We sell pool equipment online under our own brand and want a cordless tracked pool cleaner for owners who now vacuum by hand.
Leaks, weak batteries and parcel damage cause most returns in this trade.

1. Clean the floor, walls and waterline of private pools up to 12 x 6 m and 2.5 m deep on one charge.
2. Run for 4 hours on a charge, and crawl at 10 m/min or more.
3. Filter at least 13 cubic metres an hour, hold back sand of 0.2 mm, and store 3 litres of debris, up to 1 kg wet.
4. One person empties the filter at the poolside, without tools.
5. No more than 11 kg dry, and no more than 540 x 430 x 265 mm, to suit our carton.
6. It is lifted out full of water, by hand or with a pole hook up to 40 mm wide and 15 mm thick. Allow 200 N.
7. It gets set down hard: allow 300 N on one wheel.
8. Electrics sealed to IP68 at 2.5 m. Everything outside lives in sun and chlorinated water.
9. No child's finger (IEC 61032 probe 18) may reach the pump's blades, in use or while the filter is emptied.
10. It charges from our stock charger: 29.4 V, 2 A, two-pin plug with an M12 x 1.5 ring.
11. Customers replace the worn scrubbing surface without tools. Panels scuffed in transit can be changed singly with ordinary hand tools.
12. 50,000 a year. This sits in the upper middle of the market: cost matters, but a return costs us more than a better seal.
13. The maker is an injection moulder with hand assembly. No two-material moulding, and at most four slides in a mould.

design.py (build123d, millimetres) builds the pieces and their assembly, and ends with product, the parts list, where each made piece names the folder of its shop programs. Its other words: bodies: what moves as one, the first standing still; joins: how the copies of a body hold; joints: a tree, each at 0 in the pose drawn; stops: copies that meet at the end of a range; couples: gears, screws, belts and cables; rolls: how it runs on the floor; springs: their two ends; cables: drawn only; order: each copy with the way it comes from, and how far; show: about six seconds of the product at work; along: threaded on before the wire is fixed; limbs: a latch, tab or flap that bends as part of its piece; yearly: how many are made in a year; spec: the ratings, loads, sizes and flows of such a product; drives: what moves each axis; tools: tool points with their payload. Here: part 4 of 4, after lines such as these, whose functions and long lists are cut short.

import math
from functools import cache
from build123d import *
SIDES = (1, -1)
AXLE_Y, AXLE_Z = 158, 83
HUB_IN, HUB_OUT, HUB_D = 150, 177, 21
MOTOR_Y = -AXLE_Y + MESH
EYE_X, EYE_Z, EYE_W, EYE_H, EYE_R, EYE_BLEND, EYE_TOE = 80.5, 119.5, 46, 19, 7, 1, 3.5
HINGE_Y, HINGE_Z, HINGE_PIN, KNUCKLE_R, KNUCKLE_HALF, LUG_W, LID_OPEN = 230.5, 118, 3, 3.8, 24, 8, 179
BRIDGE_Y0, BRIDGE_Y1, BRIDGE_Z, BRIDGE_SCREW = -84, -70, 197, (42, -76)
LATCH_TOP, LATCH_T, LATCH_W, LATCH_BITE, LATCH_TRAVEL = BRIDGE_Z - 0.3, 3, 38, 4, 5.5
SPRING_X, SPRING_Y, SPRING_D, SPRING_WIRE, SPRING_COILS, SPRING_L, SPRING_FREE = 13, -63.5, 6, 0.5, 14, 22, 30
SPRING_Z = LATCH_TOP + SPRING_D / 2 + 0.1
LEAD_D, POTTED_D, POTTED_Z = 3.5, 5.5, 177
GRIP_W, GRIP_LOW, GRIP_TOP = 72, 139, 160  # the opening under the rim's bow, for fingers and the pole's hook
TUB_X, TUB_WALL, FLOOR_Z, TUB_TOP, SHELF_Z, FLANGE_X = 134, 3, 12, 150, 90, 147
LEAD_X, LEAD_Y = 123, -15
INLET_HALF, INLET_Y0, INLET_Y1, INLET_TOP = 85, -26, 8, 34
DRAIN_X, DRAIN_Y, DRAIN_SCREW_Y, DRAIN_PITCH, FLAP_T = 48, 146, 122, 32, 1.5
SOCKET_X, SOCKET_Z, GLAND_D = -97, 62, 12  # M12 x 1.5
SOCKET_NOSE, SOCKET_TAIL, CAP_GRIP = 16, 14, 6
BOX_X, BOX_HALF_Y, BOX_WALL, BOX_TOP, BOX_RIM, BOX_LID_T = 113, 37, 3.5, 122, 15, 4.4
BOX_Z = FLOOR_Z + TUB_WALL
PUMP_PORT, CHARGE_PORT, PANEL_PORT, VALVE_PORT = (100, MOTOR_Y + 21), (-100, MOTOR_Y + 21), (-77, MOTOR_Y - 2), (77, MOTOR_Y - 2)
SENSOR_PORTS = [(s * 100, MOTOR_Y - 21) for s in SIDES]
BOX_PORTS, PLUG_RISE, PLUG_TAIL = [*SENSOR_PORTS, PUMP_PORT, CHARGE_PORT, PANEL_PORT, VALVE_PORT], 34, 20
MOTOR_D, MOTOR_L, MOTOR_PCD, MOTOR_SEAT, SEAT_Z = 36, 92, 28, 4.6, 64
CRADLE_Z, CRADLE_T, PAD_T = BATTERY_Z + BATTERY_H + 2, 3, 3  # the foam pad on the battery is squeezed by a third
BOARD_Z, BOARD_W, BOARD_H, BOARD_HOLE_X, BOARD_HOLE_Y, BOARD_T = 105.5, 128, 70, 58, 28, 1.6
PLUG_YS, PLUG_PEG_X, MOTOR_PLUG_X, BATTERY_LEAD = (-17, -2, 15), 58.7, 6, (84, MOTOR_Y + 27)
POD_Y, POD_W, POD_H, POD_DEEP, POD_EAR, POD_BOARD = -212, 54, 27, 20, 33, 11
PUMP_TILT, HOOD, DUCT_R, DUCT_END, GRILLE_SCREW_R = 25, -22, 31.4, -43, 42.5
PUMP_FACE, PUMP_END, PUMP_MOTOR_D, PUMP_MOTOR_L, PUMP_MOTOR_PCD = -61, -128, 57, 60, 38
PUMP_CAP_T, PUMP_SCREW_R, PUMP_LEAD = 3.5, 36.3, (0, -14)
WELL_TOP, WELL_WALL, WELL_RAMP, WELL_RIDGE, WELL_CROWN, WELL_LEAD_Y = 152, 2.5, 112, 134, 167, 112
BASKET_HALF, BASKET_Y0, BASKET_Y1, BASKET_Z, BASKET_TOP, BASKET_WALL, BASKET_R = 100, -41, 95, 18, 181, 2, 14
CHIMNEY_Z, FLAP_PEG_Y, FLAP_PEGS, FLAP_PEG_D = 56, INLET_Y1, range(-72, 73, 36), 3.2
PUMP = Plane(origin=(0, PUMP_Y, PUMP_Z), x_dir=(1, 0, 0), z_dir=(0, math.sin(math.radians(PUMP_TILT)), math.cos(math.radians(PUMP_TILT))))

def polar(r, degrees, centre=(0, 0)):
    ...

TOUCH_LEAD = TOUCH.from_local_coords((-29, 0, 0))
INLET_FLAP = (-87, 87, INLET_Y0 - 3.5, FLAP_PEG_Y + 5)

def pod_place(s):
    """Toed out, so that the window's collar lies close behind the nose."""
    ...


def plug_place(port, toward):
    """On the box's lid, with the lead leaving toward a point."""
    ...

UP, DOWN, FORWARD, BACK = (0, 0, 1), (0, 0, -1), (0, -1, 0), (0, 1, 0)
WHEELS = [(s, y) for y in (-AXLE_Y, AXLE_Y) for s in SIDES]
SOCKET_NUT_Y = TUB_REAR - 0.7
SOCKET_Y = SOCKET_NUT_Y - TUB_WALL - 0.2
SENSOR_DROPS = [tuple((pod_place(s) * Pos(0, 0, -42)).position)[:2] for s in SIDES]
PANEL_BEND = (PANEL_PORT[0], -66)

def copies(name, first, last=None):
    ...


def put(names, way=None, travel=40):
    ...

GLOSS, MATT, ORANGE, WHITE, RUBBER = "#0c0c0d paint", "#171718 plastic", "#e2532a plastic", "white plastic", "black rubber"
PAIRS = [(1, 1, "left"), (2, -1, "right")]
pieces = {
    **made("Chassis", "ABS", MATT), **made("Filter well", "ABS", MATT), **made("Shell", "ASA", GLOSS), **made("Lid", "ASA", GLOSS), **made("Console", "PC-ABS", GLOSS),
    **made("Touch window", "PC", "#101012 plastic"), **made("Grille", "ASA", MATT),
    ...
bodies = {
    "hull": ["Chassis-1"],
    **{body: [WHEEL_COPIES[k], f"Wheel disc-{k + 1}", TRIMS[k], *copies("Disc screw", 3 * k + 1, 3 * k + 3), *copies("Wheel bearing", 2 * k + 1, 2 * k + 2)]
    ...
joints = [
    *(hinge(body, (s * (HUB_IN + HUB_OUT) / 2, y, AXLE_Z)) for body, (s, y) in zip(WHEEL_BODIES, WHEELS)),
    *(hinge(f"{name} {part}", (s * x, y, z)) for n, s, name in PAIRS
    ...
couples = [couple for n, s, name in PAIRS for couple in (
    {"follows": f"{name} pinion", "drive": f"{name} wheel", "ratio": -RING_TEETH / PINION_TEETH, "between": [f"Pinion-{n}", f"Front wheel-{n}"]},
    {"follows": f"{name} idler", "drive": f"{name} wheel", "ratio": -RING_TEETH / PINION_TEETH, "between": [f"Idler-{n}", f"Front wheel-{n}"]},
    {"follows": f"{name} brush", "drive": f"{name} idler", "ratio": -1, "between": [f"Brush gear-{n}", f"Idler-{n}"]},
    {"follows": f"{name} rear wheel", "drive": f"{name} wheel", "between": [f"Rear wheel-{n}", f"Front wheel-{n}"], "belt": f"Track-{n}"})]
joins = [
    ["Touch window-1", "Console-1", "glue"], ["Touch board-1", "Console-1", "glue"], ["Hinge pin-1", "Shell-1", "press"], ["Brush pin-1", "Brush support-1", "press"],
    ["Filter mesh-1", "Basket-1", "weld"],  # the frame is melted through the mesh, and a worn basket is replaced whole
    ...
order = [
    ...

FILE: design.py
    *(step for n, s, name in PAIRS for step in (
        {"group": f"{name} side", "steps": [put(f"{name.title()} cover-1"), put(f"Float-{n}", (-s, 0, 0), 35)]},
        put(f"@{name} side", (s, 0, 0), 60), put(copies("Cover screw", 4 * n - 3, 4 * n), DOWN, 20))),
]


def lead(d, *corners, finish=RUBBER):
    """A cable in the hull, along straight runs; its bends have a radius of three and a half diameters."""
    corners = [Vector(corner) for corner in corners]
    ways = [(b - a).normalized() for a, b in zip(corners, corners[1:])]
    points = [(corners[0], ways[0])]
    for corner, before, after in zip(corners[1:], ways, ways[1:]):
        back = 3.5 * d * math.tan(math.radians(before.get_angle(after) / 2))
        points += [(corner - before * back, before), (corner + after * back, after)]
    points.append((corners[-1], ways[-1]))
    return {"d": d, "finish": finish, "through": [["hull", [round(v, 2) for v in point], [round(v, 3) for v in way]] for point, way in points]}


def from_board(plug, port, slack):
    """The flat lead of a socket in the box's lid, from its plug at the main board's end. Its slack lets the lid stand on edge while it is plugged."""
    start = [(BOARD_W / 2 * out, PLUG_YS[plug], FLAT_LEAD_Z) for out in (0.97, 1.1)]
    run = [Vector(math.copysign(x, port[0]), MOTOR_Y + y, z) for x, y, z in start + slack]
    return lead(2, *run, (*port, run[-1].Z), (*port, BOX_TOP + BOX_LID_T - 9))


def from_plug(port, toward):
    return [(plug_place(port, toward) * Pos(PLUG_TAIL, 0, PLUG_RISE)).position, (*toward, LEAD_Z)]


def down_the_side(s, port, y):
    return [*from_plug(port, (s * LEAD_X, LEAD_Y)), (s * LEAD_X, LEAD_Y, FLOOR_LEAD_Z), (s * LEAD_X, y, FLOOR_LEAD_Z)]


# Electrics. Rails:
#   25.5 V (29.4 full), 7 A at most: battery, plug J1, 10 A fuse F1, main switch Q3. The pack's own board cuts out on overcurrent and heat.
#   standby 3.3 V, 60 microamperes: regulator U6, ahead of Q3, for the on/off key alone. Off, this takes 0.5 Ah a year.
#   3.3 V, 0.5 A: converter U1, for controller U2, inertial sensor U5, leak sensor U7, Hall sensors, touch board and sensor boards.
#   29.4 V, 2 A in: charging socket, two cores to J2, fuse F2, diode D2, which keeps the wet pins dead, and charge switch Q5.
#     The divider R1, R2, by which U2 sees the charger, drains what D2 leaks.
#     U2 opens Q5 when the pack is too hot or cold, or when U7 finds damp in the box.
# Loads and inputs:
#   left and right track motor, 0.2 A running, 0.5 rated, peak 1.2: bridges U3 and U4 (2.5 A); phases and Hall sensors in eight cores to J3 and J4
#   pump motor, 1.3 A normal, 3.3 boost, limited to 4: its own driver, behind switch Q1; four cores (supply, speed, pulses) to J5.
#     U2 starts it slowly, runs it and the tracks only while its speed shows that it is under water, and on the floor drops it to normal to turn or reverse.
#     On a wall, which U5 feels, it stays on boost and turns the robot by at most 10 degrees.
#   touch board, five keys and three bars: I2C, standby and wake, seven cores to J6. The on/off key closes Q3, and U2 then holds it;
#     at the next touch, or when the pack is low, U2 lets go, which takes the supply off all three drives.
#   left and right infrared board: 38 kHz bursts from U2 and the echo back to it, four cores each to J7 and J8
#   battery thermistor: in the battery's lead, to J1
# Normal: 2,140 rpm and 15 m3/h take 33 W, tracks 10 W and boards 2 W, so 268 Wh last 6 h. Boost: 3,140 rpm and 22 m3/h take 83 W; 2.8 h.
# The box is wired, shut and leak-tested on the bench; every outside lead ends in a plug on its lid.
PLUG_Z, LEAD_Z, FLOOR_LEAD_Z = BOARD_Z + BOARD_T + 3, BOX_TOP + BOX_LID_T + PLUG_RISE, BOX_Z + 2.1
MOTOR_LOOP = [(-11, AXLE_Z - 11), (27, AXLE_Z - 11), (27, BOARD_Z - 5), (6, BOARD_Z - 5)]
# Slack of the lid's leads, outward and from the motors' axis: four loops hang beside the motors, the panel's lies above one
FLAT_LEAD_Z, SLACK_Z = BOARD_Z + BOARD_T + 2.5, CRADLE_Z + CRADLE_T + 3
SENSOR_SLACK, PUMP_SLACK, CHARGE_SLACK = ([(x, y, FLAT_LEAD_Z), (x, y, SLACK_Z)] for x, y in ((80, -25), (92, 33), (82, 24)))
PANEL_SLACK = [(x, y, FLAT_LEAD_Z) for x, y in ((80, -13), (109, -13), (109, 10), (88, 10))]
CONSOLE_LOOP = [(25, PANEL_BEND[1]), (25, TOUCH_LEAD.Y), (TOUCH_LEAD.X, TOUCH_LEAD.Y)]
cables = [
    lead(4, (*BATTERY_LEAD, CRADLE_Z - 4), (*BATTERY_LEAD, PLUG_Z), (BOARD_W / 2 - 2, MOTOR_Y + PLUG_YS[2], PLUG_Z), finish="red rubber"),
    *(lead(LEAD_D, (s * (BOX_X - MOTOR_L), MOTOR_Y - 11, AXLE_Z - 11), *((s * MOTOR_PLUG_X, MOTOR_Y + y, z) for y, z in MOTOR_LOOP)) for s in SIDES),
    *(from_board(0, port, SENSOR_SLACK) for port in SENSOR_PORTS),
    from_board(1, PUMP_PORT, PUMP_SLACK), from_board(1, PANEL_PORT, PANEL_SLACK), from_board(2, CHARGE_PORT, CHARGE_SLACK),
    lead(4, *down_the_side(1, PUMP_PORT, WELL_LEAD_Y), (40, WELL_LEAD_Y, FLOOR_LEAD_Z),
         *(PUMP.from_local_coords((*PUMP_LEAD, z)) for z in (PUMP_END - 41, PUMP_FACE - PUMP_MOTOR_L))),
    lead(4, *down_the_side(-1, CHARGE_PORT, BASKET_Y1), (SOCKET_X, SOCKET_NUT_Y - 55, SOCKET_Z), (SOCKET_X, SOCKET_Y - SOCKET_TAIL, SOCKET_Z)),
    lead(LEAD_D, *from_plug(PANEL_PORT, PANEL_BEND), *((x, y, LEAD_Z) for x, y in CONSOLE_LOOP), TOUCH_LEAD + Vector(0, 0, 1.5)),
    *(lead(LEAD_D, *from_plug(port, drop), (*drop, EYE_Z), (pod_place(s) * Pos(0, 0, -POD_BOARD)).position) for s, port, drop in zip(SIDES, SENSOR_PORTS, SENSOR_DROPS)),
]

WHEEL_SPEED = 138

product = {
    "name": "Cordless tracked pool cleaner",
    "yearly": 50000,
    "pieces": pieces,
    "bodies": bodies,
    "joins": joins,
    "joints": joints,
    "stops": [{"joint": "lid", "at": 0, "between": ["Lid-1", "Shell-1"]}, {"joint": "basket", "at": 0, "between": ["Basket-1", "Filter well-1"]},
              *({"joint": "latch", "at": at, "between": ["Latch-1", "Lid-1"]} for at in (0, LATCH_TRAVEL))],
    "springs": [{"copy": f"Latch spring-{n}", "from": ["latch", [s * SPRING_X, SPRING_Y, SPRING_Z]], "to": ["lid", [s * SPRING_X, SPRING_Y + SPRING_L, SPRING_Z]]} for n, s, name in PAIRS],
    "couples": couples,
    "drives": [*({"joint": f"{name} wheel", "by": [f"Track motor-{n}", f"Track motor shaft-{n}"], "rated": 2, "peak": 4, "speed": WHEEL_SPEED, "brake": False} for n, s, name in PAIRS),
               {"joint": "impeller", "by": ["Pump motor-1", "Pump motor shaft-1"], "rated": 0.22, "peak": 0.3, "speed": 18840, "brake": False}],
    "tools": [{"on": "Basket-1", "at": [0, 30, 60], "payload_kg": 1}],
    # The wheels named here are the sprockets: they run inside the tracks, which lie on the floor
    "rolls": {"along": list(FORWARD), "wheels": [[f"{name} wheel", f"Front wheel-{n}"] for n, s, name in PAIRS]},
    "limbs": [{"name": "inlet flap", "of": "Inlet flap-1", "box": [[INLET_FLAP[0] - 1, INLET_FLAP[2] - 1, CHIMNEY_Z - 1], [INLET_FLAP[1] + 1, FLAP_PEG_Y - 5, CHIMNEY_Z + FLAP_T + 1]],
               "at": [0, FLAP_PEG_Y - 5, CHIMNEY_Z + FLAP_T], "axis": [-1, 0, 0], "range": [0, 70]}],
    "cables": cables,
    "order": order,
    "show": [{"move": {"roll": 500, "impeller": 2700, "inlet flap": 60}, "seconds": 2.5, "steady": True}, {"move": {"roll": 260, "impeller": 4000}, "seconds": 1.2, "steady": True},
             {"move": {"latch": LATCH_TRAVEL, "inlet flap": 0}, "seconds": 0.3}, {"move": {"lid": LID_OPEN}, "seconds": 1}, {"move": {"basket": 200}, "seconds": 1.2}],
    "spec": {"size": [389, 489, 240], "grams": 9900, "volts": 25.5, "watts": 45, "ip": 68, "run_hours": 4,
             "loads": [{"in": "Dry box-1", "bar": 0.25},  # a depth of 2.5 m; it presses from outside
                       {"on": "Console-1", "newtons": 200, "way": [0, -0.92, 0.39], "at": [0, -208, GRIP_TOP + 2]},  # hung by its handle, full of water
                       {"on": "Latch-1", "newtons": 85, "way": list(DOWN), "at": [0, BRIDGE_Y1 - LATCH_BITE / 2, LATCH_TOP]},  # that water, standing on the lid
                       *({"on": f"Stub axle-{k}", "newtons": 300, "way": list(UP), "at": [(HUB_IN + HUB_OUT) / 2, WHEELS[k - 1][1], AXLE_Z]} for k in (1, 3))],  # set down hard
             "flows": [{"of": "water", "bar": 0.03, "in": [0, (INLET_Y0 + INLET_Y1) / 2, FLOOR_Z + 3], "out": list(PUMP.from_local_coords((*polar(27, 18), HOOD + 12))),
                        "open": {"inlet flap": 70}, "bore": 6}]},
}
